We build withdrawable 12 kV circuit-breakers, with three upright poles on a truck worked by one spring mechanism.
We need a sealed SF6 gas circuit-breaker pole for them, 3,000 poles a year.

1. Rating: 12 kV, 50/60 Hz, 1250 A continuous, with at most 90 W lost per pole. It withstands 28 kV at power frequency and 75 kV impulse, to IEC 62271-100.
2. It breaks 31.5 kA (79 kA peak) and lasts 10,000 operations without internal service.
3. The gas is sealed for life, but can be filled and checked from outside. Any overpressure outlet points downward. The vessel holds three times its design pressure.
4. Two horizontal contact arms, 275 mm apart, plug into the truck's contacts. Their ends are 35 mm in diameter, 308 mm from the pole's axis, with an M8 end hole. The contacts grip the outer 15 mm; at most 25 mm may be bare.
5. The truck frame lies opposite the arms, 78 mm from the pole's axis. Four M8 screws sit on a 73 mm circle round the drive shaft: above, below, left and right. A fifth M8 bracing screw is on the pole's centreline, 72 mm above the lower arm. The frame is earthed; we supply M8 lugs for metal that doesn't touch it.
6. The shaft lies 156 mm below the lower arm and, seen from the drive side, 25 mm right of the pole's axis. It ends 39 mm beyond the frame face, splined to ISO 4156 with 27 teeth, module 0.75, 30 degrees.
7. Our lever opens the pole by turning the shaft 105 degrees anticlockwise with 60 Nm. Damper, stops and latch are on the truck. Forces on the closed contacts must not load the latch.
8. Without a lever, the shaft must not turn more than 5 degrees past its travel at either end.
9. Limits: 620 mm high, 160 mm wide across the truck, 21 kg.

The designer's answer:

Three loads set the pole. The first is 1250 A for years with 90 W to lose. The second is a 79 kA peak, which pushes the two arms apart with 2 × 10⁻⁷ × 79,000² / 0.275 = 4.5 kN per metre. The third is an arc that has to be put out with whatever force 60 Nm can give me.

**Turning 105 degrees into a stroke**

A rack on the moving contact is the simplest idea. But the shaft lies only 25 mm from the axis, so a rack on the axis moves 25 × 1.83 = 46 mm. It also has no dead centre, so every force on the contacts would reach the truck's latch.

I take a crank of 48 mm and a rod of 85 mm. They give 66.5 mm over the same swing. Dead centre is where sin a = 25/133, at 10.8 degrees from upright, and I put the closed position at 8 degrees. The crank then stands 2.8 degrees past dead centre, and a force that pulls the contact open only turns it harder against the truck's closed stop. The longest effective lever in the stroke is 49.6 mm, so the drive has at least 60 / 0.0496 = 1210 N, before friction.

The rod is also the insulator between live contact and earthed crank, so it is glass laminate. The lacquer it needs against arc products isn't in the model yet. The crank is drop-forged 42CrMo4. It overhangs its bearings by 24 mm, and their centres are 20 mm apart, so at that force the nearer one carries 1210 × 44/20 = 2.7 kN. Two 16 mm long needle bearings, rated above 10 kN each, take that. Their seats are bored in one chucking in a cartridge forged in one with the mounting flange.

A hardened dowel in the crank runs in a curved slot in the cartridge and stops the shaft 3 degrees past either end. It only guards a pole without a lever; it is no buffer.

**Two sets of contacts**

One contact for both jobs would draw the fault arc on the surface that carries 1250 A all day. I split them. A silvered copper cylinder, 60 mm outside and 55 mm inside, bridges two rings of 24 sprung fingers: 1250 / 452 mm² = 2.8 A/mm². Each finger sees 79/24 = 3.3 kA at the peak. The carriers are aluminium 6101, silvered, and their necks of 499 mm² run at 2.5 A/mm².

Inside the cylinder, a tulip of six petals grips a 14 mm pin, both tipped with tungsten-copper. The cylinder leaves its upper fingers after about 12 mm and the tulip leaves the pin after about 24 mm, so the arc belongs to the tipped parts. Fully open, 35 mm remain between the nozzle ring and the upper shield.

**Blowing out the arc with 1210 N**

A plain puffer makes all its pressure with the drive. Its piston area is 2120 mm², so 15 bar would need 3.2 kN. That is out of reach.

I let the arc do that work. A partition splits the cylinder into a compression space and a heating chamber of about 59 cm³. One kilojoule of arc heat raises the chamber by 0.09 × 1000 J / 59 cm³, about 15 bar; 0.09 is SF6's ratio of specific heats less one. A check disc then shuts the partition's holes. Small currents lack that heat, and the 141 cm³ swept by the piston blows them out.

The gas trapped below must not stall the drive, so a relief disc under 46 N covers 154 mm² of holes and opens at 3 bar. That pressure alone holds the drive back with 640 N. With flow losses I estimate up to about 1000 N, still to be tested.

Two PTFE nozzles with 15 mm throats stay plugged by the pin at first. The outer one clears it after about 40 mm, and the stored gas blows both up through the nozzle and down the hollow tube.

**One piece of resin as frame, insulator and vessel**

A wound tube between metal ends would need a sealed and clamped outlet through its wall for each arm. Epoxy cast round the copper terminals needs no clamped joint in the wall, only an O-ring inside each terminal, and gives me ribs, foot and crankcase in the same shot. Pressure gelation suits 3,000 a year. It asks for half a degree of draft on the core, 1.5 degrees outside, ribs that thin outward, and threads only in cast-in metal: the terminals and brass inserts.

The bore also sorts the assembly. The upper carrier slides between two cheeks up to its ledge, and the lower one stops beneath those cheeks. An M12 screw on a conical washer draws each onto its terminal.

The gas is at 0.38 MPa absolute and the design pressure is 5 bar. At three times that, the plain wall of 7.4 mm at a radius of 49.6 mm sees 1.5 × 49.6 / 7.4 = 10 MPa. The base takes 1.5 MPa over a 113 mm seal, or 15 kN on four M8 screws. The shaft is the only moving part through the wall, behind two lip seals rated at 10 bar. The bursting plug opens at 8 bar. The four O-rings, of 3.5 mm cord in 2.7 mm of room, are squeezed 23%.

The arms are turned from copper bar, 35 mm across beyond a thicker root, and screwed into the terminals. If the truck's contacts gave no support, the fault force would bend the longer arm with 102 Nm, or 36 MPa at its thread relief. A cast sleeve covers the lower arm, and a cast hood covers the upper arm and the head.

**Other pieces, and building it**

Cylinder, tulip, pin, carriers, piston, nozzles and tube are turned, with milling, drilling or slitting where needed. Fingers and check disc are blanked. The relief disc, spring seat and base plate are laser-cut. Bearings, seals, screws, clips, garter springs, bushes, sieve, valve and bursting plug are bought.

Apart from the two terminal screws and their washers, which go in from the arm side, everything inside enters through the foot or the shaft opening:
1. The upper carrier goes in with fingers, shield and pin, and is bolted.
2. The lower carrier follows with piston, moving contact, rod and crank.
3. The flange, with bearings, seals and shaft, enters from the side. The shaft's hexagon has one corner cut, so it fits the crank one way only.
4. The base closes the foot, with a molecular sieve on it.
5. Arms, sleeve and hood go on, and polyurethane beads fill the hood's edges.
6. The pole is evacuated, filled and tested.

**Against the brief**

- Losses: estimated 48 µΩ × 1250² = 75 W against 90 W; to be tested, as is the temperature rise at 1250 A.
- Voltage: 75 kV over the 35 mm gap averages 2.1 kV/mm, and the 40 kV peak of 28 kV AC 1.1 kV/mm. The bracing screw's earthed insert comes much closer to live metal: 14.5 mm from the lower shield, 9.5 mm of it resin. Edges and outside surfaces matter too, so to be tested.
- 31.5 kA and 10,000 operations: to be tested; calculation can't prove either.
- Sealing for life: to be tested.
- Three times design pressure: to be tested on the bare housing, where the side opening raises the stress above the plain wall's 10 MPa. The finished pole can't hold it, since its plug opens at 8 bar and its shaft seals are rated at 10.
- Filling and checking from outside, outlet downward: met; valve and plug are in the base.
- Arms: met; 275 mm apart, 35 mm tips with M8 holes at 308 mm, bare for 16 mm (upper, only 1 mm more than the contacts grip, which must cover the tolerances of arm and hood) and 22 mm (lower), of 25 mm allowed.
- Frame, shaft position and spline: met; face at 78 mm, four screws on a 73 mm circle, the fifth 72 mm above the lower arm, shaft 156 mm below it, 25 mm right and 39 mm out, with 27 teeth of module 0.75. But the five frame screws are sized without the frame's own thickness, which has to be added to their length. The flange is earthed by its screws, the base by its own M8 screw.
- Swing of 105 degrees: met, anticlockwise from 8 to 113 degrees at the crank. Unloaded latch: met for forces that pull the contact open, at 2.8 degrees past dead centre; an upward push could turn the shaft only as far as dead centre, but would load the latch slightly, with about 0.4 Nm for every 100 N. No closed position past dead centre avoids that; can your latch take it? Having enough torque against the gas is to be tested; the estimate leaves only about 200 N at the worst point, and the lower fingers, 24 at 30 N, take some 140 N of it at a friction of 0.2. Seals and guides have to be added to that sum before release; if too little is left, the piston needs more relief holes or a softer relief spring.
- Shaft without lever: met, 3 degrees either way against 5.
- Size and mass: met; 555 of 620 mm high over the valve, 142 of 160 mm wide, 18.4 of 21 kg.

One need is missed: the pole can't vent an internal arc, which could burst the resin with people nearby. The bursting plug protects against slow overpressure, but is too small for that. Before release, the base needs a large bursting disc as well, opening downward, and the lower carrier needs far wider gas passages than its six 7 mm holes, whose 231 mm² would choke the flow from the contacts to the disc. The model has neither yet. Still to be worked out for 31.5 kA are the disc's area and opening pressure, new places for the valve, plug and sieve, which take up the middle of the base, and passages that leave the carrier enough metal for 1250 A and keep the exhaust of ordinary breaks off the rod. An internal-arc test then has to prove them.

One weak spot stays open: a pole that has lost its gas goes back to the factory, since nothing inside can be serviced on site. Does that suit you?

design.py (build123d, millimetres) builds the pieces and their assembly, and ends with product, the parts list, where each made piece names the folder of its shop programs. Its other words: bodies: what moves as one, the first standing still; joins: how the copies of a body hold; joints: a tree, each at 0 in the pose drawn; holds_by: the pair that keeps a setting, or hand, or load; flexible: thin and springy; stops: copies that meet at the end of a range; loops: pins that close a linkage; springs: their two ends; order: each copy with the way it comes from, and how far; show: about six seconds of the product at work; stands: false if it is held, hung or bolted down; mounted: what a wall, door or bench holds; part_of: the larger machine; in_place: wound, tied or threaded where it sits; yearly: how many are made in a year; spec: the ratings, loads, sizes and flows of such a product; fills: oil, gas, sand, potting or vacuum in a vessel, not drawn. Part 1 of 2:

FILE: design.py
from math import atan2, cos, degrees, radians, sin, sqrt, tan

from build123d import *


# The pole's own frame: Z from foot to head, the shaft along +X, the arms along -X.
# Turned outlines are rows of (diameter, z) and flat ones rows of (u, v); a third number rounds that corner.


def groove(d, floor, z, width):
    return [(d, z), (floor, z), (floor, z + width), (d, z + width)]


# Housing
LENGTH = 530
FOOT_X, FOOT_Y, FOOT_H, FOOT_R = 138, 140, 46, 8
PLINTH, PLINTH_H = 122, 2
LOWER_R, UPPER_R, RIB_H = 57, 58.5, 10
RIB_PITCH, RIB_ROOT, RIB_TIP = 25, 6, 3.6
LOWER_RIBS = [77 + RIB_PITCH * i for i in range(8)]
UPPER_RIBS = [342 + RIB_PITCH * i for i in range(6)]
SWELL = [(LOWER_R, 256), (61, 260, 4), (61, 276, 1), (67, 284, 12), (67, 308, 14), (UPPER_R, 319, 2)]
SEAM_H, SEAM_W = 0.3, 0.8  # the mould's parting line
DRAFT = 1.5
LOWER_Z, ARM_PITCH = 207, 275
UPPER_Z = LOWER_Z + ARM_PITCH
FRONT, LEDGE = 87, 75  # rim and floor of the collar and the pocket, from the axis
COLLAR_D, COLLAR_BORE = 109, 97
SHROUD_Z, SHROUD_TIP_W, SHROUD_IN, ROOF_Z = 473, 114, 101, 522
POCKET_W, POCKET_Z, POCKET_R, POCKET_WALL = 96, 376, 22, 5
WELL_W, WELL_H, WELL_Z, WELL_DEPTH = 70, 54, 417, 14  # cored out behind the hood
BOSS_W, BOSS_H, BOSS_X, BOSS_Z = 50, 47, 78, 279
SHAFT_Y, SHAFT_Z = 25, 51
CASE, CASE_R, CASE_X, CASE_BACK = 90, 12, 73, 8
SEAT_X, SEAT_W, SEAT_HALF = (45.5, 43), 36, 18  # a flat along the bore, in which the two terminals' faces lie
STOP_Z, CHEEK_Y = (LOWER_Z + 16, UPPER_Z + SEAT_HALF), (45.5, 43)  # two cheeks stop the lower carrier and guide the upper to its ledge
BORE = [(100, -PLINTH_H), (91.2, STOP_Z[1]), (82, STOP_Z[1]), (81.5, 510, 6)]  # half a degree of draft
SEAT = [(-47.2, -PLINTH_H), *[(-x, z + end) for x, z in zip(SEAT_X, (LOWER_Z, UPPER_Z)) for end in (-SEAT_HALF, SEAT_HALF)]]
CORD, CORD_DEPTH, CORD_WIDTH = 3.5, 2.7, 4.8  # O-rings and their grooves
BASE_RING, CARTRIDGE_RING, ARM_RING = 106, 46, 24

# Arm insulation
TIP_X, ARM_D = 308, 35  # fixed contact 35, for the truck's own 1250 A tulips
HOOD_W, HOOD_T, HOOD_TOP, BEAD = 90, 5, 528, 3
HOOD_OUT = [(78, LEDGE + HOOD_T), (61, 118, 80), (50, 292, 3)]
HOOD_IN = [(68, LEDGE), (51, 118, 80), (ARM_D + 5, 292)]
SLEEVE_OUT = [(COLLAR_BORE - 0.4, LEDGE), (COLLAR_BORE - 0.4, FRONT + 1, 3), (56, 106, 12), (45, 286, 3)]
SLEEVE_IN = [(COLLAR_BORE - 10, LEDGE), (COLLAR_BORE - 11, FRONT - 2, 2), (46, 103, 12), (ARM_D + 2, 286)]

# Terminals and arms
TERMINAL_L, TERMINAL_D, TERMINAL_FLOOR = 53, 44, 14
TERMINAL_KNURL = (26, 46)  # it keys the terminal in the resin
BUSHING_D = (60, 56)
ARM_THREAD, ARM_SPIGOT, FINE, SPIGOT, RELIEF = 33, 22, 1.5, 14, 3  # FINE: the pitch of the fine threads, but for the moving tube's
BOLT_HOLE, BOLT_ROOM, CONE_D, CONE_T = 13, 30, 29, 3  # conical washer DIN 6796, drawn pressed flat
TERMINAL_OUT = [(34, 0), (34, 9.5, 1), (TERMINAL_D, 9.5, 2), (TERMINAL_D, TERMINAL_L, 1)]
TERMINAL_IN = [(BOLT_HOLE, 0), (BOLT_HOLE, TERMINAL_FLOOR), (BOLT_ROOM, TERMINAL_FLOOR), (BOLT_ROOM, 27.5), (ARM_THREAD - FINE, 29.5),
               (ARM_THREAD + 0.4, 29.5), (ARM_THREAD + 0.4, 32.5), (ARM_THREAD, 32.5), (ARM_THREAD, TERMINAL_L)]
ARM_L = [TIP_X - x - TERMINAL_L for x in SEAT_X]
ROOT_D, ROOT_L, ROOT_AF, ROOT_FLATS = 42, 16, 36, (4, 20)  # tightened to 150 Nm by its flats
NOSE_D, NOSE_Z, HOLLOW_D, HOLLOW_DEPTH = BOLT_ROOM - 0.1, -33, 20, 10  # the nose covers the screw's head and seals the terminal
NOSE_CORD_Z = NOSE_Z + 1.5
TIP_THREAD, TIP_DEPTH = 8, 20
SPANNER_D, SPANNER_DEPTH, SPANNER_R, SPANNER_ANGLE = 6, 8, 11, 27
CORE = {3: 2.5, 6: 5, 8: 6.8, 12: 10.2}  # tap drills
INSERTS = {8: (12, 21, 15.5), 6: (10, 18, 12.5)}  # thread: diameter, length, tapped depth

# Crank drive
CRANK_R, ROD_L = 48, 85
CLOSED, SWING = 8, 105  # closed, the crank stands 3 degrees past dead centre
OVERTRAVEL = 3  # the truck's damper and stops end the swing; the dowel only guards a pole that has no lever on
CRANK_T, HUB_R, EYE_R, FORK_W, FORK_ROOT, FORGE_DRAFT = 20, 17, 11.5, 8.4, 25.5, 6
HEX_AF, HEX_PLAY, SET_THREAD = 19, 0.05, 6
ROD_W, ROD_T = 17, 8
PIN_D, PIN_L, PIN_PLAY = 8, 26, 0.04
CLIP_Z, CLIP_GROOVE, CLIP_SLOT = CRANK_T / 2 + 0.2, 6, 0.75  # DIN 6799
PIN_HALF = [*groove(PIN_D - PIN_PLAY, CLIP_GROOVE, CLIP_Z, CLIP_SLOT), (PIN_D - PIN_PLAY, PIN_L / 2 - 0.5), (PIN_D - 1, PIN_L / 2)]
PIN_OUT = [(d, -z) for d, z in PIN_HALF[::-1]] + PIN_HALF
STOP_R, STOP_D, STOP_L, STOP_SEAT, STOP_DRILL = 20, 8, 24, 14, (7.8, 15)
STOP_SLOT, STOP_DEPTH = 8.4, 6.5  # the dowel is shut in between the floors of its hole and of the slot
STOP_PLAY = degrees((STOP_SLOT - STOP_D) / 2 / STOP_R)
STOP_ARC = (CLOSED - OVERTRAVEL + STOP_PLAY, CLOSED + SWING + OVERTRAVEL - STOP_PLAY)


def crank_pin(angle):
    return SHAFT_Y - CRANK_R * sin(radians(angle)), SHAFT_Z + CRANK_R * cos(radians(angle))


def wrist_pin(angle):
    y, z = crank_pin(angle)
    return z + sqrt(ROD_L**2 - y**2)


def spigot(thread, length=SPIGOT):
    """Threaded end with lead-in and relief, under a shoulder at z = 0."""
    return [(thread - 2, -length), (thread, 1 - length), (thread, -RELIEF), (thread - 2.2, -RELIEF), (thread - 2.2, 0)]


def stub(thread, z, length):
    """The same, standing on a shoulder at z."""
    return [(d, z - down) for d, down in spigot(thread, length)[::-1]]


def keyed_hexagon(flats):
    """One corner is cut off, so that the shaft enters the crank one way only."""
    r = flats / sqrt(3)
    half = (r - flats / 2) * sqrt(3)
    return [(-half, flats / 2), *[(r * cos(radians(a)), r * sin(radians(a))) for a in range(150, 450, 60)], (half, flats / 2)]


CRANK_Y, CRANK_Z = crank_pin(CLOSED)
WRIST_Z = wrist_pin(CLOSED)
STROKE = WRIST_Z - wrist_pin(CLOSED + SWING + OVERTRAVEL)
ARM_ROOT = [(NOSE_D - 1, NOSE_Z), (NOSE_D, NOSE_Z + 0.5), *groove(NOSE_D, BOLT_ROOM - 2 * CORD_DEPTH, NOSE_CORD_Z, CORD_WIDTH), (NOSE_D, -ARM_SPIGOT),
            *spigot(ARM_THREAD, ARM_SPIGOT), (ROOT_D - 0.6, 0), (ROOT_D, 0.3)]
ARM_SHANKS = [[(ROOT_D, ROOT_L), (ARM_D, ROOT_FLATS[1], 4), (ARM_D, length, 2)] for length in ARM_L]

# Shaft and its bearings; z is the pole's X
SHAFT_D, SHAFT_END, PILOT_Z, THRUST_D, THRUST_Z, THRUST_T = 22, 117, -14, 30, 14, 1
JOURNAL_D, JOURNAL_END, THRUST_BORE = SHAFT_D - 0.01, 64, SHAFT_D + 0.8
SPLINE_Z, SPLINE_D, LEVER_Z = 75, 21, 87
SPLINE_TEETH, SPLINE_MODULE, SPLINE_ANGLE, SPLINE_PLAY = 27, 0.75, 30, 0.04  # ISO 4156 EXT 27z x 0.75m x 30R x 6h
SPLINE_ROOT = 18.7  # 0.2 under the standard's
MARK_R, MARK = 7, (2, 0.3)  # a dot at the tooth that lies in line with the crank sets the lever
RUN_OUT_D, RUN_OUT_Z = 18, 68.5  # room for the hob; its cone leads the seals' lips onto the journal
GLAND_Z, GLAND_TOP = 67.5, 76
CIRCLIP_Z, CIRCLIP_T, CIRCLIP_SLOT, SHAFT_GROOVE, HUB_GROOVE = GLAND_TOP + 0.2, 1.2, 1.3, 20, 23.9  # DIN 471
SHAFT_OUT = [(SHAFT_D - 6, PILOT_Z), (SHAFT_D, -CRANK_T / 2), (SHAFT_D, CRANK_T / 2), (THRUST_D, CRANK_T / 2), (THRUST_D, THRUST_Z - THRUST_T), (JOURNAL_D, THRUST_Z - THRUST_T),
             (JOURNAL_D, JOURNAL_END), (RUN_OUT_D, RUN_OUT_Z), (RUN_OUT_D, SPLINE_Z), (SPLINE_D, SPLINE_Z), *groove(SPLINE_D, SHAFT_GROOVE, CIRCLIP_Z, CIRCLIP_SLOT),
             *groove(SPLINE_D, SHAFT_GROOVE, LEVER_Z, CIRCLIP_SLOT), (SPLINE_D, SHAFT_END - 1.5), (SPLINE_D - 3, SHAFT_END)]
NEEDLE_D, NEEDLE_L, NEEDLE_Z = 28, 16, (16, 36)
CUP_SEAT, SPACER_D, SPACER_BORE, SPACER_Z = NEEDLE_D - 0.03, NEEDLE_D - 0.2, 24, NEEDLE_Z[0] + NEEDLE_L
SEAL_D, SEAL_W, SEAL_Z = 32, 7, 53
FLANGE_T, FLANGE_BORE, FLANGE_PCD = 5, 33, 73
CARTRIDGE_BORE, CARTRIDGE_D, CORD_Z = 52, 51.8, 58  # the bearing cartridge is one piece with the flange
CARTRIDGE_OUT = [(CARTRIDGE_D - 1, THRUST_Z), (CARTRIDGE_D, THRUST_Z + 1), *groove(CARTRIDGE_D, CARTRIDGE_BORE - 2 * CORD_DEPTH, CORD_Z, CORD_WIDTH),
                 (CARTRIDGE_D, CASE_X, 1), (FLANGE_PCD, CASE_X), (FLANGE_PCD, CASE_X + FLANGE_T)]
CARTRIDGE_IN = [(SPACER_BORE, THRUST_Z), (SPACER_BORE, NEEDLE_Z[0]), (CUP_SEAT, NEEDLE_Z[0]), (CUP_SEAT, SEAL_Z - 1), (NEEDLE_D + 0.6, SEAL_Z), (SEAL_D, SEAL_Z),
                (SEAL_D, GLAND_Z - 1.5), (FLANGE_BORE, GLAND_Z), (FLANGE_BORE, CASE_X + FLANGE_T)]
GLAND_OUT = [(FLANGE_BORE - 0.3, GLAND_Z), (FLANGE_BORE + 0.06, GLAND_Z + 0.6), (FLANGE_BORE + 0.06, CASE_X + 1), (30, CASE_X + 1), (30, GLAND_TOP - 0.5), (29, GLAND_TOP)]
GLAND_IN = [(21.4, GLAND_Z), (21.4, GLAND_TOP)]
M8_HOLE, M8_SINK, M6_HOLE, M6_SINK, WASHER_T = 9, 18, 7, 13.5, 1.6

# Base plate
BASE, BASE_T, BASE_R, BASE_PITCH = 132, 9.6, 10, 94
BASE_GROOVE = BASE_RING + 2 * CORD
EARTH_THREAD, EARTH_AT = 8, (-28, -56)  # takes the earth lead's lug, outside the O-ring
PORT_THREAD, PORTS, BONDED_T = 12, [(-20, 20), (-20, -20)], 1.5
SIEVE_L, SIEVE_W, SIEVE_H, SIEVE_X = 36, 28, 12, 16
HOLDER_T, HOLDER_BEND, HOLDER_W, HOLDER_FOOT, HOLDER_TAB, HOLDER_PITCH, HOLDER_HOLE = 1, 1, 22, 12, 24, 52, 3.4
HOLDER_SKIRT, HOLDER_TAP, VENT_D, VENTS = 4, (3, 5), 4, (8, 8, 3, 2)

# Contact carriers (lower, upper), fingers and shields, with z from the terminal's axis toward the gap
JACKET_D, JACKET_BORE, JACKET_L, SKIRT_Z = 60, 55, 135, 287
CARRIER_D, RING_Z, CARRIER_FRONT = (95.8, 91), (53, 40), STOP_Z[0] - LOWER_Z
CARRIER_BORE, FLOOR_Z, GALLERY_D, GALLERY_TOP, WAIST_D, NECK_D = JACKET_D + 1, 9, 67, 28, 76, 66  # the gallery takes the exhaust round the cylinder's skirt
STEM_D, STEM_PLAY, STEM_THREAD, STEM_Z = 30, 0.08, 26, 5  # the carriers' silver takes half of the play
BOLT_THREAD, BOLT_DEPTH, PAD_D, PAD_H, GUIDE_Y = 12, 21, 31, 0.5, CHEEK_Y[1] - 0.3  # the pad stands proud, and bears on copper only
COMB_D, COMB_Z, COMB_TOP = 78.5, 22, 28  # the neck reaches past the middle of the leaf springs, so that the free fingers lie steady on it
SHIELD_THREAD, SHIELD_GRIP, SHIELD_D, SHIELD_BORE = 82, 11, 85, 79
CARRIER_OUT = [[(d, -SEAT_HALF, 1), (d, CARRIER_FRONT, 0.5), *groove(SHIELD_D, WAIST_D, CARRIER_FRONT, z - SHIELD_GRIP - 2 - CARRIER_FRONT), (SHIELD_D, z - SHIELD_GRIP),
                *stub(SHIELD_THREAD, z - SHIELD_GRIP, SHIELD_GRIP), (NECK_D, z), (NECK_D, z + COMB_Z), (COMB_D, z + COMB_Z), (COMB_D, z + COMB_TOP, 1)] for d, z in zip(CARRIER_D, RING_Z)]
CARRIER_IN = [[(STEM_THREAD, -SEAT_HALF), (STEM_THREAD, STEM_Z), (STEM_D, STEM_Z), (STEM_D, FLOOR_Z), (GALLERY_D, FLOOR_Z), (GALLERY_D, GALLERY_TOP),
               (CARRIER_BORE, GALLERY_TOP), (CARRIER_BORE, z + COMB_TOP, 0.5)] for z in RING_Z]
WINDOW_D, WINDOW_Z, WINDOWS = 10, 21.5, 8
FLOOR_HOLES = [(42, 6, 7), (24, 6, 7)]  # radius, count, diameter; the lower floor is shut, and keeps the exhaust off the rod
FINGERS, FINGER_T, FINGER_L, SLOT_W, SLOT_R, SLOT_CORNER = 24, 5, 40, 5.3, 31.5, 1.6
WEB_R, BACK_R, LUG_R = NECK_D / 2 + 0.3, 37.5, 38.7  # the web lands on the neck once the cylinder has left
FINGER = [(LUG_R, 0.3, 1), (NECK_D / 2, 0.3, 2), (NECK_D / 2, 5.5, 3), (WEB_R, 7, 3), (WEB_R, 28.5, 1), (JACKET_D / 2, 31.5, 2), (JACKET_D / 2, 36, 3),
          (32.5, FINGER_L, 1.5), (LUG_R, FINGER_L, 1), (LUG_R, 36.5, 0.6), (BACK_R, 36.5, 0.4), (BACK_R, 3.5, 0.4), (LUG_R, 3.5, 0.6)]
LEAF_T, LEAF_W, LEAF_LEG, LEAF_ANGLE, LEAF_BEND, LEAF_FREE = 0.8, 5, 16, 4, 6, 7  # 30 N on each of a finger's two pads
SHIELD_OUT = [(SHIELD_D, -SHIELD_GRIP), (SHIELD_D, FINGER_L + 5, 5)]
SHIELD_IN = [(SHIELD_THREAD, -SHIELD_GRIP), (SHIELD_THREAD, 0), (SHIELD_THREAD + 0.4, 0), (SHIELD_THREAD + 0.4, RELIEF), (SHIELD_THREAD - FINE, RELIEF),
             (SHIELD_BORE, 10), (SHIELD_BORE, FINGER_L + 0.3), (66, FINGER_L + 0.3), (66, FINGER_L + 5, 3)]  # the free leaves pass the thread, and the cone loads them
HOOK_D, HOOK_Z = 4, 28  # for a hook spanner

# Piston, with its refill and relief valves
HEAD_D, GUIDE_D, GUIDE_Z, HEAD_Z, CROWN_Z, HUB_D, HUB_TOP, BUSH_D, BUSH_L = JACKET_BORE - 0.6, 40, 70, 75, 85, 25, 91, 20, 10
BAND_Z, BAND_W, BAND_BORE = 77.5, 5.6, JACKET_BORE - 3
DISC_D, DISC_BORE, DISC_T, DISC_LIFT = 41, 25.5, 0.5, 1.5
RETAINER_Z = CROWN_Z + DISC_T + DISC_LIFT
PLATE_D, PLATE_T, PLATE_PLAY = 52, 1.5, 0.4  # the relief disc, and its spring's seat
COIL_D, COIL_WIRE, COILS, COIL_FREE, COIL_L = 47, 3, 2, 29, 18  # 46 N: the relief opens at 3 bar
COIL_Z = HEAD_Z - PLATE_T - COIL_L
RELIEF_DISC, SPRING_SEAT = (PLATE_D, GUIDE_D + PLATE_PLAY, PLATE_T), (COIL_D + 1, STEM_D + PLATE_PLAY, PLATE_T)
TABS, TAB_W, TAB_R, TAB_ROOT = 3, 6, 24.7, 22.5  # the seat's tabs stand round the spring and stop the relief disc on its guide
TAB_H = PLATE_T + COIL_L - DISC_LIFT
STEM_GROOVE, STEM_CLIP_T = 28.6, 1.5  # DIN 471
STEM_CLIP_Z = COIL_Z - PLATE_T - STEM_CLIP_T
PORT_W, PORT_Z = 14, (5, 50)  # the tube's exhaust holes reach this slot as the arc is drawn
PISTON_STEM = spigot(STEM_THREAD) + [(STEM_D - STEM_PLAY, 0), *groove(STEM_D - STEM_PLAY, STEM_GROOVE, STEM_CLIP_Z, STEM_CLIP_T + 0.1), (STEM_D - STEM_PLAY, GUIDE_Z),
                                     (GUIDE_D, GUIDE_Z, 0.5), (GUIDE_D, HEAD_Z), (HEAD_D, HEAD_Z)]
PISTON_HEAD = [*groove(HEAD_D, BAND_BORE, BAND_Z, BAND_W), (HEAD_D, CROWN_Z, 0.5), (HUB_D, CROWN_Z), *groove(HUB_D, HUB_GROOVE, RETAINER_Z, CIRCLIP_SLOT), (HUB_D, HUB_TOP, 0.5)]
PISTON_IN = [(BUSH_D + 0.7, -SPIGOT), (BUSH_D, 1 - SPIGOT), (BUSH_D, HUB_TOP - 1), (BUSH_D + 0.7, HUB_TOP)]
REFILL_HOLES, RELIEF_HOLES, BLAST_HOLES, RING_HOLES, STEM_HOLES = (17, 16, 3.5), (23, 16, 3.5), (17, 12, 5), (26.2, 2, 2.5), (7, 2, 4)
KEY_DEPTH = 4

# Moving contact: the piston compresses the gas under the partition, and the arc heats that above it
LEDGE_Z, WALL_Z, WALL_TOP, WALL_THREAD, LIP_Z, LIP_T, RING_THREAD, TUBE_THREAD, TUBE_PITCH = 84, 86, 94, 50, 120, 4, 54, 16, 1
LIP_D = RING_THREAD - FINE
CYLINDER_OUT = [(JACKET_D - 2, 0), (JACKET_D, 3), (JACKET_D, JACKET_L - 5), (JACKET_D - 3, JACKET_L)]
CYLINDER_IN = [(JACKET_BORE + 1.2, 0), (JACKET_BORE, 2), (JACKET_BORE, LEDGE_Z), (WALL_THREAD, LEDGE_Z), (WALL_THREAD, WALL_TOP), (JACKET_BORE, WALL_TOP), (JACKET_BORE, LIP_Z - 2),
               (WALL_THREAD - FINE, LIP_Z - 2), (WALL_THREAD - FINE, LIP_Z), (LIP_D, LIP_Z), (LIP_D, LIP_Z + 2),
               (RING_THREAD + 0.4, LIP_Z + 2), (RING_THREAD + 0.4, LIP_Z + 2 + RELIEF), (RING_THREAD, LIP_Z + 2 + RELIEF), (RING_THREAD, JACKET_L)]
PARTITION_OUT = [(JACKET_BORE - 0.1, LEDGE_Z - 3, 0.5), (JACKET_BORE - 0.1, LEDGE_Z, 0.5), *stub(WALL_THREAD, LEDGE_Z, WALL_TOP - LEDGE_Z)]
PARTITION_IN = [(DISC_D + 2, LEDGE_Z - 3), (DISC_D + 2, WALL_Z), (TUBE_THREAD, WALL_Z), (TUBE_THREAD, WALL_TOP)]
TUBE_D, TUBE_PLAY, TUBE_BORE, TUBE_TAIL, TUBE_FORK, EXHAUST_Z, EXHAUST_D = 18, 0.03, 10, 10, 12, 105.5, 7
TUBE_NECK = SKIRT_Z + WALL_Z - WRIST_Z
TUBE_TOP = TUBE_NECK + 17
TUBE_DEPTH = TUBE_TOP - EXHAUST_Z + EXHAUST_D / 2 + 0.5  # it is solid from the exhaust holes to the fork
TUBE_OUT = [(TUBE_D - 2, -TUBE_TAIL), (TUBE_D - TUBE_PLAY, 2 - TUBE_TAIL), (TUBE_D - TUBE_PLAY, TUBE_NECK), (TUBE_THREAD - 1.4, TUBE_NECK),
            (TUBE_THREAD - 1.4, TUBE_NECK + 2), (TUBE_THREAD, TUBE_NECK + 2), (TUBE_THREAD, TUBE_TOP - 0.7), (TUBE_THREAD - 1.4, TUBE_TOP)]

# Arcing contacts and nozzles
TULIP_D, TULIP_L, TULIP_TAP, TULIP_AF, TULIP_CORNERS, CAP_Z, CAP_THREAD, CAP_GRIP = 21, 45, 11, 30, 34, 7, 27, 9
PETALS, PETAL_D, PETAL_BORE, SLIT_W, SLIT_Z, LAP_D, LAP_L = 6, 19, 15.8, 1, 17, 18, 1.5
PETAL_ROOT, TAPER_Z = 20, 28  # the petals thicken toward their roots
GARTERS, GARTER_D, GARTER_WIRE, GARTER_COILS, GARTER_PITCH, GARTER_Z = 3, 3, 0.6, 68, 3.6, 32.5  # 33 N on each petal, which follows 0.6 of burn-off
GARTER_SEATS = [GARTER_Z + n * GARTER_PITCH for n in range(GARTERS)]
TULIP_OUT = [(HUB_D, 0), (HUB_D, DISC_T + DISC_LIFT), (TULIP_CORNERS, DISC_T + DISC_LIFT), (TULIP_CORNERS, CAP_Z), *stub(CAP_THREAD, CAP_Z, CAP_GRIP),
             (PETAL_ROOT, CAP_Z + CAP_GRIP), (PETAL_D, TAPER_Z), (PETAL_D, GARTER_Z - 1.5), (TULIP_D, GARTER_Z - 1.5),
             *[row for z in GARTER_SEATS for row in groove(TULIP_D, PETAL_D, z, GARTER_D)], (TULIP_D, TULIP_L)]
TULIP_IN = [(TUBE_THREAD, 0), (TUBE_THREAD, TULIP_TAP), (TUBE_THREAD - TUBE_PITCH, TULIP_TAP), (TUBE_THREAD - TUBE_PITCH, SLIT_Z - 3),
            (PETAL_BORE, SLIT_Z - 2), (PETAL_BORE, TULIP_L - LAP_L), (LAP_D, TULIP_L - LAP_L), (LAP_D, TULIP_L)]
ARC_D, PETAL_TIP_L, ARC_STEM_L, ARC_TIP_L = 14, 8, 35, 35
ARC_GRIP = 0.08  # the petals are drawn as the garters press them on the pin
ARC_STEM_OUT = spigot(STEM_THREAD) + [(STEM_D - STEM_PLAY, 0), (STEM_D - STEM_PLAY, 4.5, 1), (ARC_D, 10, 5), (ARC_D, ARC_STEM_L)]
THROAT_D, CAP_L = ARC_D + 1, 50  # the inner nozzle caps the tulip's slits, so that the pin plugs both ways out
CAP_OUT = [(33, 0), (33, 13), (31, 15), (31, CAP_L, 5)]
CAP_IN = [(CAP_THREAD, 0), (CAP_THREAD, CAP_GRIP), (CAP_THREAD + 0.4, CAP_GRIP), (CAP_THREAD + 0.4, CAP_GRIP + RELIEF), (CAP_THREAD - FINE, CAP_GRIP + RELIEF),
          (CAP_THREAD - FINE, CAP_L - 3, 2), (THROAT_D, CAP_L - 3), (THROAT_D, CAP_L, 1.5)]
NOZZLE_D, NOZZLE_L, BELL_D, THROAT_Z, THROAT_L = 48, 60, 40, 35, 5
NOZZLE_OUT = [(LIP_D - 0.2, 0), (LIP_D - 0.2, LIP_T), (NOZZLE_D - 0.2, LIP_T), (NOZZLE_D - 0.2, 36, 8), (34, 48, 8), (34, NOZZLE_L, 2)]
NOZZLE_IN = [(BELL_D, 0), (BELL_D, THROAT_Z, 8), (THROAT_D, THROAT_Z, 1.5), (THROAT_D, THROAT_Z + THROAT_L), (26, NOZZLE_L)]
CLAMP_Z = JACKET_L - LIP_Z + 0.4  # the ring's collar stays clear, so that it bears on the nozzle's lip
CLAMP_OUT = [(RING_THREAD - 2, LIP_T), (RING_THREAD, LIP_T + 1), (RING_THREAD, CLAMP_Z - RELIEF), (RING_THREAD - 2.2, CLAMP_Z - RELIEF), (RING_THREAD - 2.2, CLAMP_Z),
             (JACKET_D - 3, CLAMP_Z), (JACKET_D - 3, CLAMP_Z + 6, 0.8)]
CLAMP_IN = [(NOZZLE_D + 1, LIP_T), (NOZZLE_D, LIP_T + 0.5), (NOZZLE_D, CLAMP_Z + 6)]

UP = (Align.CENTER, Align.CENTER, Align.MIN)
DOWN = (Align.CENTER, Align.CENTER, Align.MAX)
OUTWARD = (Align.MIN, Align.CENTER, Align.MIN)
ARM_SIDE = Plane((0, 0, 0), x_dir=(0, -1, 0), z_dir=(-1, 0, 0))  # its y is the pole's Z
SHAFT_SIDE = Plane((0, SHAFT_Y, SHAFT_Z), x_dir=(0, 0, 1), z_dir=(1, 0, 0))
ARM_AXES = [ARM_SIDE.location * Pos(0, z) for z in (LOWER_Z, UPPER_Z)]
TERMINAL_SEATS = [axis * Pos(0, 0, x) for axis, x in zip(ARM_AXES, SEAT_X)]
MOUNT_SEATS = [SHAFT_SIDE.offset(CASE_X).location * place for place in PolarLocations(FLANGE_PCD / 2, 4)]
FLANGE_SEATS = [SHAFT_SIDE.offset(CASE_X).location * place for place in PolarLocations(FLANGE_PCD / 2, 4, 45)]
BOSS_SEAT = Pos(BOSS_X, 0, BOSS_Z) * Rot(0, 90, 0)
BASE_SEATS = [place * Pos(0, 0, -PLINTH_H) * Rot(180, 0, 0) for place in GridLocations(BASE_PITCH, BASE_PITCH, 2, 2)]
M8_SEATS = [*MOUNT_SEATS, BOSS_SEAT, *BASE_SEATS]


def outline(rows):
    """A face through the rows' corners, rounded where a row gives a radius."""
    with BuildSketch() as face:
        with BuildLine():
            Polyline(*[row[:2] for row in rows], close=True)
        make_face()
        for u, v, radius in (row for row in rows if len(row) == 3):
            fillet(face.vertices().sort_by_distance((u, v, 0))[0], radius)
    return face.sketch


def section(outside, inside=()):
    """Half section of a turned piece; solid if it has no inside."""
    inside = inside or [(0, outside[0][1]), (0, outside[-1][1])]
    return Plane.XZ * outline([(d / 2, *rest) for d, *rest in [*outside, *inside[::-1]]])


def turned(outside, inside=()):
    with BuildPart() as piece:
        revolve(section(outside, inside), Axis.Z)
    return piece.part


def ring(outer, inner, height):
    return turned([(outer, 0), (outer, height)], [(inner, 0), (inner, height)])


def drilled(d, depth):
    """The room of a blind hole under z = 0, with the drill's point."""
    with BuildPart() as hole:
        revolve(Plane.XZ * outline([(0, 0), (0, -depth - 0.3 * d), (d / 2, -depth), (d / 2, 0)]), Axis.Z)
    return hole.part


def core_depth(thread, depth):
    return depth + thread / 4 + 0.2


def tapped(thread, depth):
    with BuildPart() as hole:
        add(drilled(CORE[thread], core_depth(thread, depth)))
        Cylinder(thread / 2, depth, align=DOWN)
    return hole.part


def ribbed(proud=0):
    """Half section of the ribbed column."""
    def ribs(r, heights):
        return [row for z in heights for row in [(r, z - RIB_ROOT / 2, 0.8), (r + RIB_H, z - RIB_TIP / 2, 1.7), (r + RIB_H, z + RIB_TIP / 2, 1.7), (r, z + RIB_ROOT / 2, 0.8)]]
    rows = [(LOWER_R, 0), *ribs(LOWER_R, LOWER_RIBS), *SWELL, *ribs(UPPER_R, UPPER_RIBS), (UPPER_R, LENGTH)]
    return section([(2 * (r + proud), *rest) for r, *rest in rows])


def dee(width, reach):
    """Plan of the head: round on the shaft side, square toward the arms."""
    with BuildSketch() as plan:
        Circle(width / 2)
        Rectangle(reach, width, align=(Align.MAX, Align.CENTER))
    return plan.sketch


def apron(width, inset):
    """Front of the head: narrow in the pocket, of the given width in the shroud."""
    half, low, step = POCKET_W / 2 - inset, POCKET_Z + inset, SHROUD_Z + inset
    side = [(half, low, POCKET_R - inset), (half, step), (width / 2, step), (width / 2, ROOF_Z)]
    return ARM_SIDE.offset(LEDGE) * outline(side + [(-u, *rest) for u, *rest in side[::-1]])


def insert_rows(thread):
    d, length, _ = INSERTS[thread]
    return [(d - 2, -length), (d, 1 - length), (d, 2 - length), (d - 2, 2 - length), (d - 2, 5 - length), (d, 5 - length), (d, 0)]


def crankcase():
    grow = (CASE_X + CASE_BACK) * tan(radians(DRAFT))
    with BuildPart() as case:
        with BuildSketch(SHAFT_SIDE.offset(-CASE_BACK)):
            RectangleRounded(CASE + 2 * grow, CASE + 2 * grow, CASE_R + grow)
        extrude(amount=CASE_X + CASE_BACK, taper=DRAFT)
        fillet(case.faces().sort_by(Axis.X)[0].edges(), 6)
    return case.part


def gas_room():
    def beside_seat(x):
        return Plane.XZ * outline([(x, -PLINTH_H), *SEAT, (x, STOP_Z[1])])
    port = turned([(CARTRIDGE_BORE, THRUST_Z - 2), (CARTRIDGE_BORE, CASE_X - 3), (CARTRIDGE_BORE + 2, CASE_X)])  # the cone leads the O-ring in
    cheek = Plane.YZ * outline([(LOWER_R, STOP_Z[0]), *zip(CHEEK_Y, STOP_Z), (LOWER_R, STOP_Z[1])])
    with BuildPart() as room:
        revolve(section(BORE), Axis.Z)
        extrude(beside_seat(0), SEAT_W / 2, both=True)
        extrude(beside_seat(-LOWER_R), SEAT_W / 2, both=True, mode=Mode.SUBTRACT)
        for turn in (0, 180):
            extrude(Rot(0, 0, turn) * cheek, SEAT_W / 2, both=True, mode=Mode.SUBTRACT)
        add(SHAFT_SIDE.location * port)
    return room.part


def make_housing():
    with BuildPart() as housing:
        with BuildSketch():
            RectangleRounded(FOOT_X, FOOT_Y, FOOT_R)
        extrude(amount=FOOT_H)
        fillet(housing.edges().filter_by(Plane.XY), 2)
        with BuildSketch():
            RectangleRounded(PLINTH, PLINTH, FOOT_R)
        extrude(amount=-PLINTH_H)
        with BuildPart() as boss:
            with BuildSketch(Plane(BOSS_SEAT)):
                RectangleRounded(BOSS_H, BOSS_W, 3)
            extrude(amount=-BOSS_X / 2, taper=-DRAFT)
            fillet(boss.faces().sort_by(Axis.X)[-1].edges(), 1.5)
        revolve(ribbed(), Axis.Z)
        seam = ribbed(SEAM_H)
        for side in (90, -90):
            extrude(Rot(0, 0, side) * Pos(0, SEAM_W / 2) * seam, SEAM_W, dir=(side / 90, 0, 0))
        add(crankcase())
        add(ARM_AXES[0] * turned([(COLLAR_D + 2 * FRONT * tan(radians(DRAFT)), 0), (COLLAR_D, FRONT, 2)]))
        # pocket and shroud round the upper arm
        with BuildSketch(ARM_SIDE.offset(FRONT)):
            with Locations((0, POCKET_Z)):
                RectangleRounded(POCKET_W, ROOF_Z - POCKET_Z, POCKET_R, align=(Align.CENTER, Align.MIN))
        extrude(amount=-FRONT, taper=-DRAFT)
        with BuildSketch(Plane.XY.offset(SHROUD_Z)):
            Polygon((0, UPPER_R), (-FRONT, SHROUD_TIP_W / 2), (-FRONT, -SHROUD_TIP_W / 2), (0, -UPPER_R), align=None)
        extrude(amount=LENGTH - SHROUD_Z)
        # seats of the hood and the sleeve
        extrude(Pos(0, 0, ROOF_Z) * dee(SHROUD_IN, FRONT), LENGTH - ROOF_Z, mode=Mode.SUBTRACT)
        extrude(apron(SHROUD_IN, POCKET_WALL), FRONT - LEDGE, mode=Mode.SUBTRACT)
        # the shroud thins toward its rim and its tips
        extrude(Pos(0, 0, HOOD_TOP) * dee(SHROUD_IN, FRONT), LENGTH - HOOD_TOP, taper=-65, mode=Mode.SUBTRACT)
        with BuildSketch(Plane.XY.offset(SHROUD_Z + POCKET_WALL)):
            tip, root = SHROUD_TIP_W / 2 - 2, SHROUD_IN / 2
            Polygon((-LEDGE - HOOD_T, root), (-FRONT, tip), (-FRONT, -tip), (-LEDGE - HOOD_T, -root), align=None)
        extrude(amount=LENGTH - SHROUD_Z, mode=Mode.SUBTRACT)
        with BuildSketch(ARM_SIDE.offset(LEDGE)):
            with Locations((0, WELL_Z)):
                RectangleRounded(WELL_W, WELL_H, 10)
        extrude(amount=-WELL_DEPTH, taper=2 * DRAFT, mode=Mode.SUBTRACT)
        with Locations(ARM_AXES[0] * Pos(0, 0, LEDGE)):
            Cylinder(COLLAR_BORE / 2, FRONT - LEDGE, align=UP, mode=Mode.SUBTRACT)
        add([axis * turned([(BUSHING_D[0], LEDGE), (BUSHING_D[1], x + TERMINAL_L - 2, 2)]) for axis, x in zip(ARM_AXES, SEAT_X)])
        add(gas_room(), mode=Mode.SUBTRACT)
        # what is cast in
        for seats, rows in ((TERMINAL_SEATS, TERMINAL_OUT), (M8_SEATS, insert_rows(8)), (FLANGE_SEATS, insert_rows(6))):
            add([seat * turned(rows) for seat in seats], mode=Mode.SUBTRACT)
    return housing.part


def make_hood():
    with BuildPart() as hood:
        extrude(Pos(0, 0, ROOF_Z) * dee(HOOD_W, LEDGE + HOOD_T), HOOD_TOP - ROOF_Z)
        fillet(hood.edges().group_by(Axis.Z)[-1].sort_by(Axis.X)[0], 3)
        extrude(apron(HOOD_W, POCKET_WALL + BEAD), HOOD_T)
        add(ARM_AXES[1] * turned(HOOD_OUT))
        add(ARM_AXES[1] * turned(HOOD_IN), mode=Mode.SUBTRACT)
    return hood.part


def make_head_bead():
    with BuildPart() as bead:
        with BuildSketch(Plane.XY.offset(ROOF_Z)):
            add(dee(SHROUD_IN, LEDGE + HOOD_T))
            add(dee(HOOD_W, FRONT), mode=Mode.SUBTRACT)
        extrude(amount=HOOD_T)
    return bead.part


def make_front_bead():
    with BuildPart() as bead:
        extrude(apron(SHROUD_IN, POCKET_WALL), HOOD_T)
        extrude(apron(HOOD_W, POCKET_WALL + BEAD), HOOD_T, mode=Mode.SUBTRACT)
    return bead.part


def make_sleeve():
    return turned(SLEEVE_OUT, SLEEVE_IN)


def make_terminal():
    return turned(TERMINAL_OUT, TERMINAL_IN)


def make_insert(thread):
    with BuildPart() as insert:
        revolve(section(insert_rows(thread)), Axis.Z)
        add(tapped(thread, INSERTS[thread][2]), mode=Mode.SUBTRACT)
    return insert.part


def arm(n, spanner_holes=()):
    with BuildPart() as bar:
        revolve(section(ARM_ROOT + ARM_SHANKS[n]), Axis.Z)
        with Locations((0, 0, NOSE_Z)):
            Cylinder(HOLLOW_D / 2, HOLLOW_DEPTH, align=UP, mode=Mode.SUBTRACT)
        with Locations((0, 0, ROOT_FLATS[0])), PolarLocations(ROOT_AF / 2, 2):
            Box(ROOT_D, ROOT_D, ROOT_D, align=OUTWARD, mode=Mode.SUBTRACT)
        add([Pos(0, 0, ARM_L[n]) * hole for hole in (tapped(TIP_THREAD, TIP_DEPTH), *spanner_holes)], mode=Mode.SUBTRACT)
    return bar.part


def make_lower_arm():
    return arm(0, [place * drilled(SPANNER_D, SPANNER_DEPTH) for place in PolarLocations(SPANNER_R, 2, -SPANNER_ANGLE)])


def make_upper_arm():
    return arm(1)


def carrier(n):
    pad = ARM_SIDE.offset(SEAT_X[n])
    with BuildPart() as body:
        revolve(section(CARRIER_OUT[n], CARRIER_IN[n]), Axis.Z)
        split(bisect_by=pad, keep=Keep.BOTTOM)
        add(pad.offset(-PAD_H) * ring(PAD_D + 20, PAD_D, PAD_H), mode=Mode.SUBTRACT)
        add(pad * tapped(BOLT_THREAD, BOLT_DEPTH), mode=Mode.SUBTRACT)
        radius, count, d = FLOOR_HOLES[n]
        with Locations((0, 0, CARRIER_FRONT)), PolarLocations(radius, count, 30):
            Cylinder(d / 2, CARRIER_FRONT + SEAT_HALF, align=DOWN, mode=Mode.SUBTRACT)
        with PolarLocations(WAIST_D / 2, WINDOWS), Locations((0, 0, WINDOW_Z)):
            Cylinder(WINDOW_D / 2, WAIST_D - CARRIER_BORE, rotation=(0, 90, 0), mode=Mode.SUBTRACT)
        with BuildSketch(Plane.XY.offset(RING_Z[n] + COMB_Z)):
            with PolarLocations(SLOT_R + 5, FINGERS):
                RectangleRounded(10, SLOT_W, SLOT_CORNER)
        extrude(amount=COMB_TOP - COMB_Z, mode=Mode.SUBTRACT)
    return body.part


def make_lower_carrier():
    return carrier(0)


def make_upper_carrier():
    with BuildPart() as body:
        add(carrier(1))
        with PolarLocations(GUIDE_Y, 2, 90):
            Box(SEAT_W, SEAT_W, 2 * SEAT_HALF, align=(Align.MIN, Align.CENTER, Align.CENTER), mode=Mode.SUBTRACT)  # flats that slide between the cheeks
    return body.part


def make_finger():
    with BuildPart() as finger:
        extrude(Plane.XZ * outline(FINGER), FINGER_T / 2, both=True)
    return finger.part


def make_finger_spring():
    c, s = cos(radians(LEAF_ANGLE)), sin(radians(LEAF_ANGLE))
    rise, span = LEAF_LEG * s, LEAF_LEG * c
    rows = [(0, span), (rise, 0, LEAF_BEND), (0, -span), (LEAF_T * c, -span - LEAF_T * s), (rise + LEAF_T / c, 0, LEAF_BEND + LEAF_T), (LEAF_T * c, span + LEAF_T * s)]
    with BuildPart() as leaf:
        extrude(Plane.XZ * outline(rows), LEAF_W / 2, both=True)
    return leaf.part


def make_shield():
    with BuildPart() as shield:
        revolve(section(SHIELD_OUT, SHIELD_IN), Axis.Z)
        with Locations(Plane.YZ.shift_origin((0, 0, HOOK_Z))):
            Hole(HOOK_D / 2)
    return shield.part


def make_piston():
    with BuildPart() as piston:
        revolve(section(PISTON_STEM + PISTON_HEAD, PISTON_IN), Axis.Z)
        for radius, count, d in (REFILL_HOLES, RELIEF_HOLES):
            with PolarLocations(radius, count):
                Hole(d / 2)
        with BuildSketch(Plane.YZ):
            with Locations((0, sum(PORT_Z) / 2)):
                SlotOverall(PORT_Z[1] - PORT_Z[0], PORT_W, rotation=90)
        extrude(amount=STEM_D, both=True, mode=Mode.SUBTRACT)
    return piston.part


def make_refill_disc():
    return ring(DISC_D, DISC_BORE, DISC_T)


def make_relief_disc():
    return ring(*RELIEF_DISC)


def make_relief_spring():
    return ring(COIL_D, COIL_D - 2 * COIL_WIRE, COIL_L)


def make_spring_seat():
    tab = [(TAB_ROOT, 0), (TAB_R + PLATE_T, 0, 2 * PLATE_T), (TAB_R + PLATE_T, TAB_H), (TAB_R, TAB_H), (TAB_R, PLATE_T, PLATE_T), (TAB_ROOT, PLATE_T)]
    with BuildPart() as seat:
        add(ring(*SPRING_SEAT))
        with PolarLocations(TAB_ROOT, TABS):
            Box(COIL_D, COIL_D, PLATE_T, align=OUTWARD, mode=Mode.SUBTRACT)
        for turn in PolarLocations(0, TABS):
            extrude(turn * (Plane.XZ * outline(tab)), TAB_W / 2, both=True)
    return seat.part


def make_cylinder():
    return turned(CYLINDER_OUT, CYLINDER_IN)


def make_partition():
    with BuildPart() as partition:
        revolve(section(PARTITION_OUT, PARTITION_IN), Axis.Z)
        with PolarLocations(*BLAST_HOLES[:2]):
            Hole(BLAST_HOLES[2] / 2, JACKET_L)
    return partition.part


def make_moving_tube():
    with BuildPart() as tube:
        revolve(section(TUBE_OUT), Axis.Z)
        add(Pos(0, 0, TUBE_TOP) * drilled(TUBE_BORE, TUBE_DEPTH), mode=Mode.SUBTRACT)
        with Locations((0, 0, TUBE_FORK)):
            Box(FORK_W, TUBE_D, TUBE_FORK + TUBE_TAIL, align=DOWN, mode=Mode.SUBTRACT)
        with Locations(Plane.YZ):
            Hole(PIN_D / 2)
        with Locations(Plane.YZ.shift_origin((0, 0, EXHAUST_Z)), Plane.XZ.shift_origin((0, 0, EXHAUST_Z))):
            Hole(EXHAUST_D / 2)
    return tube.part


def make_tulip():
    with BuildPart() as tulip:
        revolve(section(TULIP_OUT, TULIP_IN), Axis.Z)
        with BuildSketch():
            RegularPolygon(TULIP_AF / 2, 6, major_radius=False)  # for a socket spanner
        extrude(amount=TULIP_L, mode=Mode.INTERSECT)
        with Locations((0, 0, SLIT_Z)), PolarLocations(0, PETALS):
            Box(TULIP_D, SLIT_W, TULIP_L, align=OUTWARD, mode=Mode.SUBTRACT)
    return tulip.part


def make_tulip_tip():
    bore, lap, foot = ARC_D - ARC_GRIP, LAP_D - 0.1, 0.3 - LAP_L  # the lap locates it for welding
    with BuildPart() as tip:
        revolve(section([(lap, foot), (lap, 0), (TULIP_D, 0), (TULIP_D, PETAL_TIP_L, 1.5)], [(bore, foot, 1), (bore, PETAL_TIP_L, 1.5)]), Axis.Z, 360 / PETALS)
        with Locations((0, 0, foot)), PolarLocations(0, PETALS):
            Box(TULIP_D, SLIT_W, TULIP_L, align=OUTWARD, mode=Mode.SUBTRACT)
    return tip.part


def make_inner_nozzle():
    return turned(CAP_OUT, CAP_IN)


def make_arcing_pin():
    with BuildPart() as pin:
        revolve(section(ARC_STEM_OUT), Axis.Z)
        hole = Pos(0, 0, -SPIGOT) * Rot(180, 0, 0) * drilled(STEM_HOLES[2], KEY_DEPTH)
        with PolarLocations(*STEM_HOLES[:2]):
            add(hole, mode=Mode.SUBTRACT)  # for a pin spanner
    return pin.part


def make_arcing_tip():
    return turned([(ARC_D, 0), (ARC_D, ARC_TIP_L, 5)])


def make_nozzle():
    return turned(NOZZLE_OUT, NOZZLE_IN)


def make_nozzle_ring():
    with BuildPart() as clamp:
        revolve(section(CLAMP_OUT, CLAMP_IN), Axis.Z)
        hole = Pos(0, 0, CLAMP_OUT[-1][1]) * drilled(RING_HOLES[2], KEY_DEPTH)
        with PolarLocations(*RING_HOLES[:2]):
            add(hole, mode=Mode.SUBTRACT)  # for a pin spanner
    return clamp.part


def make_insulating_rod():
    with BuildPart() as rod:
        with BuildSketch():
            with Locations((ROD_L / 2, 0)):
                SlotCenterToCenter(ROD_L, ROD_W)
        extrude(amount=ROD_T / 2, both=True)
        with Locations((0, 0), (ROD_L, 0)):
            Hole(PIN_D / 2)
    return rod.part


def make_link_pin():
    return turned(PIN_OUT)


def crank_forging(thickness):
    s = (HUB_R - EYE_R) / CRANK_R
    c = sqrt(1 - s**2)
    with BuildPart() as forging:
        with BuildSketch():
            with BuildLine():
                hub = ThreePointArc((HUB_R * s, HUB_R * c), (-HUB_R, 0), (HUB_R * s, -HUB_R * c))
                eye = ThreePointArc((CRANK_R + EYE_R * s, -EYE_R * c), (CRANK_R + EYE_R, 0), (CRANK_R + EYE_R * s, EYE_R * c))
                Line(hub @ 1, eye @ 0)
                Line(eye @ 1, hub @ 0)
            make_face()
        extrude(amount=thickness / 2, taper=FORGE_DRAFT)
        mirror(about=Plane.XY)
    return forging.part


def make_crank():
    with BuildPart() as crank:
        add(crank_forging(CRANK_T))
        with BuildSketch():
            Polygon(*keyed_hexagon(HEX_AF), align=None)
        extrude(amount=CRANK_T, both=True, mode=Mode.SUBTRACT)
        with Locations((FORK_ROOT, 0, -FORK_W / 2)):
            Box(CRANK_R, 2 * HUB_R, FORK_W, align=OUTWARD, mode=Mode.SUBTRACT)
        with Locations((CRANK_R, 0)):
            Hole(PIN_D / 2)
        with Locations((STOP_R, 0, CRANK_T / 2)):
            Cylinder(STOP_D / 2, STOP_SEAT, align=DOWN, mode=Mode.SUBTRACT)
        add(Pos(STOP_R, 0, CRANK_T / 2) * drilled(*STOP_DRILL), mode=Mode.SUBTRACT)
        with Locations(ARM_SIDE):
            Cylinder(SET_THREAD / 2, HUB_R, align=UP, mode=Mode.SUBTRACT)
    return crank.part


def spline_gap():
    """The space between two involute teeth."""
    def flank(d):
        pitch, here = radians(SPLINE_ANGLE), atan2(sqrt(d**2 - base**2), base)
        half = 90 / SPLINE_TEETH + degrees(tan(here) - here - tan(pitch) + pitch + SPLINE_PLAY / d)
        return Vector(d / 2, 0).rotate(Axis.Z, half)
    base = SPLINE_MODULE * SPLINE_TEETH * cos(radians(SPLINE_ANGLE))
    with BuildSketch() as gap:
        with BuildLine():
            left = ThreePointArc(*[flank(d) for d in (SPLINE_ROOT, SPLINE_MODULE * SPLINE_TEETH, SPLINE_D + 0.1)])
            mirror(left, Plane.XZ)
            for end in (left @ 0, left @ 1):
                Line(end, (end.X, -end.Y))
        make_face()
    return gap.sketch


def make_shaft():
    gap = spline_gap()
    with BuildPart() as shaft:
        revolve(section(SHAFT_OUT), Axis.Z)
        with BuildSketch(Plane.XY.offset(PILOT_Z)):
            Circle(THRUST_D / 2)
            Polygon(*keyed_hexagon(HEX_AF - HEX_PLAY), align=None, mode=Mode.SUBTRACT)
        extrude(amount=CRANK_T / 2 - PILOT_Z, mode=Mode.SUBTRACT)
        with BuildSketch(Plane.XY.offset(SPLINE_Z)):
            with PolarLocations(0, SPLINE_TEETH, 180 / SPLINE_TEETH):
                add(gap)
        extrude(amount=SHAFT_END - SPLINE_Z, mode=Mode.SUBTRACT)
        add(Pos(0, 0, SHAFT_END) * tapped(TIP_THREAD, TIP_DEPTH), mode=Mode.SUBTRACT)
        add(Pos(MARK_R, 0, SHAFT_END) * drilled(*MARK), mode=Mode.SUBTRACT)
    return shaft.part


def make_thrust_washer():
    return ring(THRUST_D, THRUST_BORE, THRUST_T)


def make_bearing_spacer():
    return ring(SPACER_D, SPACER_BORE, NEEDLE_Z[1] - SPACER_Z)


def make_gland_ring():
    return turned(GLAND_OUT, GLAND_IN)


def make_shaft_flange():
    with BuildPart() as flange:
        with BuildSketch(Plane.XY.offset(CASE_X)):
            RectangleRounded(CASE, CASE, CASE_R)
        extrude(amount=FLANGE_T)
        revolve(section(CARTRIDGE_OUT), Axis.Z)
        revolve(section(CARTRIDGE_IN), Axis.Z, mode=Mode.SUBTRACT)
        with Locations((0, 0, CASE_X + FLANGE_T)):
            with PolarLocations(FLANGE_PCD / 2, 4):
                Hole(M8_HOLE / 2)
            with PolarLocations(FLANGE_PCD / 2, 4, 45):
                CounterSinkHole(M6_HOLE / 2, M6_SINK / 2, counter_sink_angle=90)
        with BuildSketch(Plane.XY.offset(THRUST_Z)):
            with BuildLine(mode=Mode.PRIVATE):
                swing = CenterArc((0, 0), STOP_R, STOP_ARC[0], STOP_ARC[1] - STOP_ARC[0])
            SlotArc(swing, STOP_SLOT)  # its ends stop the crank's overtravel
        extrude(amount=STOP_DEPTH, mode=Mode.SUBTRACT)
    return flange.part

def make_base_plate():
    hole = tapped(*HOLDER_TAP)
    with BuildPart() as plate:
        with BuildSketch():
            RectangleRounded(BASE, BASE, BASE_R)
        extrude(amount=-BASE_T)
        add(Pos(0, 0, -CORD_DEPTH) * ring(BASE_GROOVE, BASE_GROOVE - 2 * CORD_WIDTH, CORD_DEPTH), mode=Mode.SUBTRACT)
        with Locations(Pos(0, 0, -BASE_T) * Rot(180, 0, 0)), GridLocations(BASE_PITCH, BASE_PITCH, 2, 2):
            CounterSinkHole(M8_HOLE / 2, M8_SINK / 2, counter_sink_angle=90)
        with Locations(*PORTS):
            Hole(PORT_THREAD / 2)
        with Locations(EARTH_AT):
            Hole(EARTH_THREAD / 2)
        with Locations((SIEVE_X, 0)), GridLocations(0, HOLDER_PITCH, 1, 2):
            add(hole, mode=Mode.SUBTRACT)
    return plate.part


def make_sieve_holder():
    t, inner, outer = HOLDER_T, HOLDER_BEND, HOLDER_BEND + HOLDER_T
    x, y = SIEVE_L / 2, SIEVE_W / 2
    leg = [(0, SIEVE_H), (x, SIEVE_H, inner), (x, 0, outer), (x + t + HOLDER_FOOT, 0), (x + t + HOLDER_FOOT, t), (x + t, t, inner), (x + t, SIEVE_H + t, outer), (0, SIEVE_H + t)]
    tab = [(0, SIEVE_H), (y, SIEVE_H, inner), (y, HOLDER_SKIRT), (y + t, HOLDER_SKIRT), (y + t, SIEVE_H + t, outer), (0, SIEVE_H + t)]
    with BuildPart() as holder:
        for turn in (Rot(0, 0, 0), Rot(0, 0, 180)):
            extrude(turn * (Plane.XZ * outline(leg)), HOLDER_W / 2, both=True)
            extrude(turn * (Plane.YZ * outline(tab)), HOLDER_TAB / 2, both=True)
        with GridLocations(HOLDER_PITCH, 0, 2, 1):
            Hole(HOLDER_HOLE / 2)
        with GridLocations(*VENTS):
            Hole(VENT_D / 2)
    return holder.part


# Bought parts
def make_sieve():
    with BuildPart() as sachet:
        Box(SIEVE_L - 0.6, SIEVE_W - 0.6, SIEVE_H, align=UP)
        fillet(sachet.edges(), 3)
    return sachet.part


def make_hex_screw(d, length, flats, height):
    with BuildPart() as screw:
        with BuildSketch():
            RegularPolygon(flats / 2, 6, major_radius=False)
        extrude(amount=height)
        revolve(section([(1.2 * flats, 0), (1.2 * flats, height - 0.8), (0.95 * flats, height)]), Axis.Z, mode=Mode.INTERSECT)
        Cylinder(d / 2, length, align=DOWN)
    return screw.part


def make_socket_screw(d, length, head, key):
    with BuildPart() as screw:
        revolve(section([(0.8 * d, -length), (d, 0.1 * d - length), *head]), Axis.Z)
        with BuildSketch(Plane.XY.offset(head[-1][1])):
            RegularPolygon(key / 2, 6, major_radius=False)
        extrude(amount=-0.6 * key, mode=Mode.SUBTRACT)
    return screw.part


def make_port_fitting(cap):
    with BuildPart() as fitting:
        add(make_hex_screw(PORT_THREAD, 12, 19, 5))
        revolve(section([(14, 0), (14, cap, 1)]), Axis.Z)
    return fitting.part


def make_o_ring(bore):
    with BuildPart() as seal:
        Torus((bore + CORD) / 2, CORD / 2)
    return seal.part


def make_garter():
    hoop, coil = Pos((PETAL_D + GARTER_D) / 2 - 0.2, 0), Pos((GARTER_D - GARTER_WIRE) / 2, 0)
    with BuildPart() as garter:
        with BuildLine():  # its ends are screwed into each other
            wire = Spline(*[(Rot(0, 0, a / GARTER_COILS) * hoop * Rot(0, a, 0) * coil).position for a in range(0, 360 * GARTER_COILS, 45)])
        with BuildSketch(Plane(wire @ 0, z_dir=wire % 0)):
            Circle(GARTER_WIRE / 2)
        sweep(is_frenet=True)
    return garter.part


def make_bonded_lip():
    return turned([(13.7, -0.2), (14.6, 0), (14.6, BONDED_T), (13.7, BONDED_T + 0.2)], [(13.2, -0.2), (12.7, 0.5), (12.7, 1), (13.2, BONDED_T + 0.2)])


def make_shaft_seal():
    return turned([(SEAL_D, 0), (SEAL_D, SEAL_W), (SEAL_D - 3, SEAL_W), (SEAL_D - 3, 2), (26.5, 2), (26.5, 6.5)], [(25, 0), (25, 2), (SHAFT_D - 0.4, 5), (25, 6.5)])


def make_needle_cup():
    with BuildPart() as cup:
        Cylinder(NEEDLE_D / 2, NEEDLE_L)
        fillet(cup.edges().filter_by(GeomType.CIRCLE), 0.8)
        Cylinder(NEEDLE_D / 2 - 1, NEEDLE_L - 2, mode=Mode.SUBTRACT)
        Cylinder(SHAFT_D / 2 + 0.4, NEEDLE_L, mode=Mode.SUBTRACT)
    return Pos(0, 0, NEEDLE_L / 2) * cup.part


def make_needles():
    middle = SHAFT_D / 2 + 1
    with BuildPart() as needles:
        Cylinder(middle + 0.5, NEEDLE_L - 2.2)  # the cage
        Cylinder(middle - 0.4, NEEDLE_L, mode=Mode.SUBTRACT)
        with PolarLocations(middle, 29):
            Cylinder(0.99, NEEDLE_L - 3.4)
    return Pos(0, 0, NEEDLE_L / 2) * needles.part
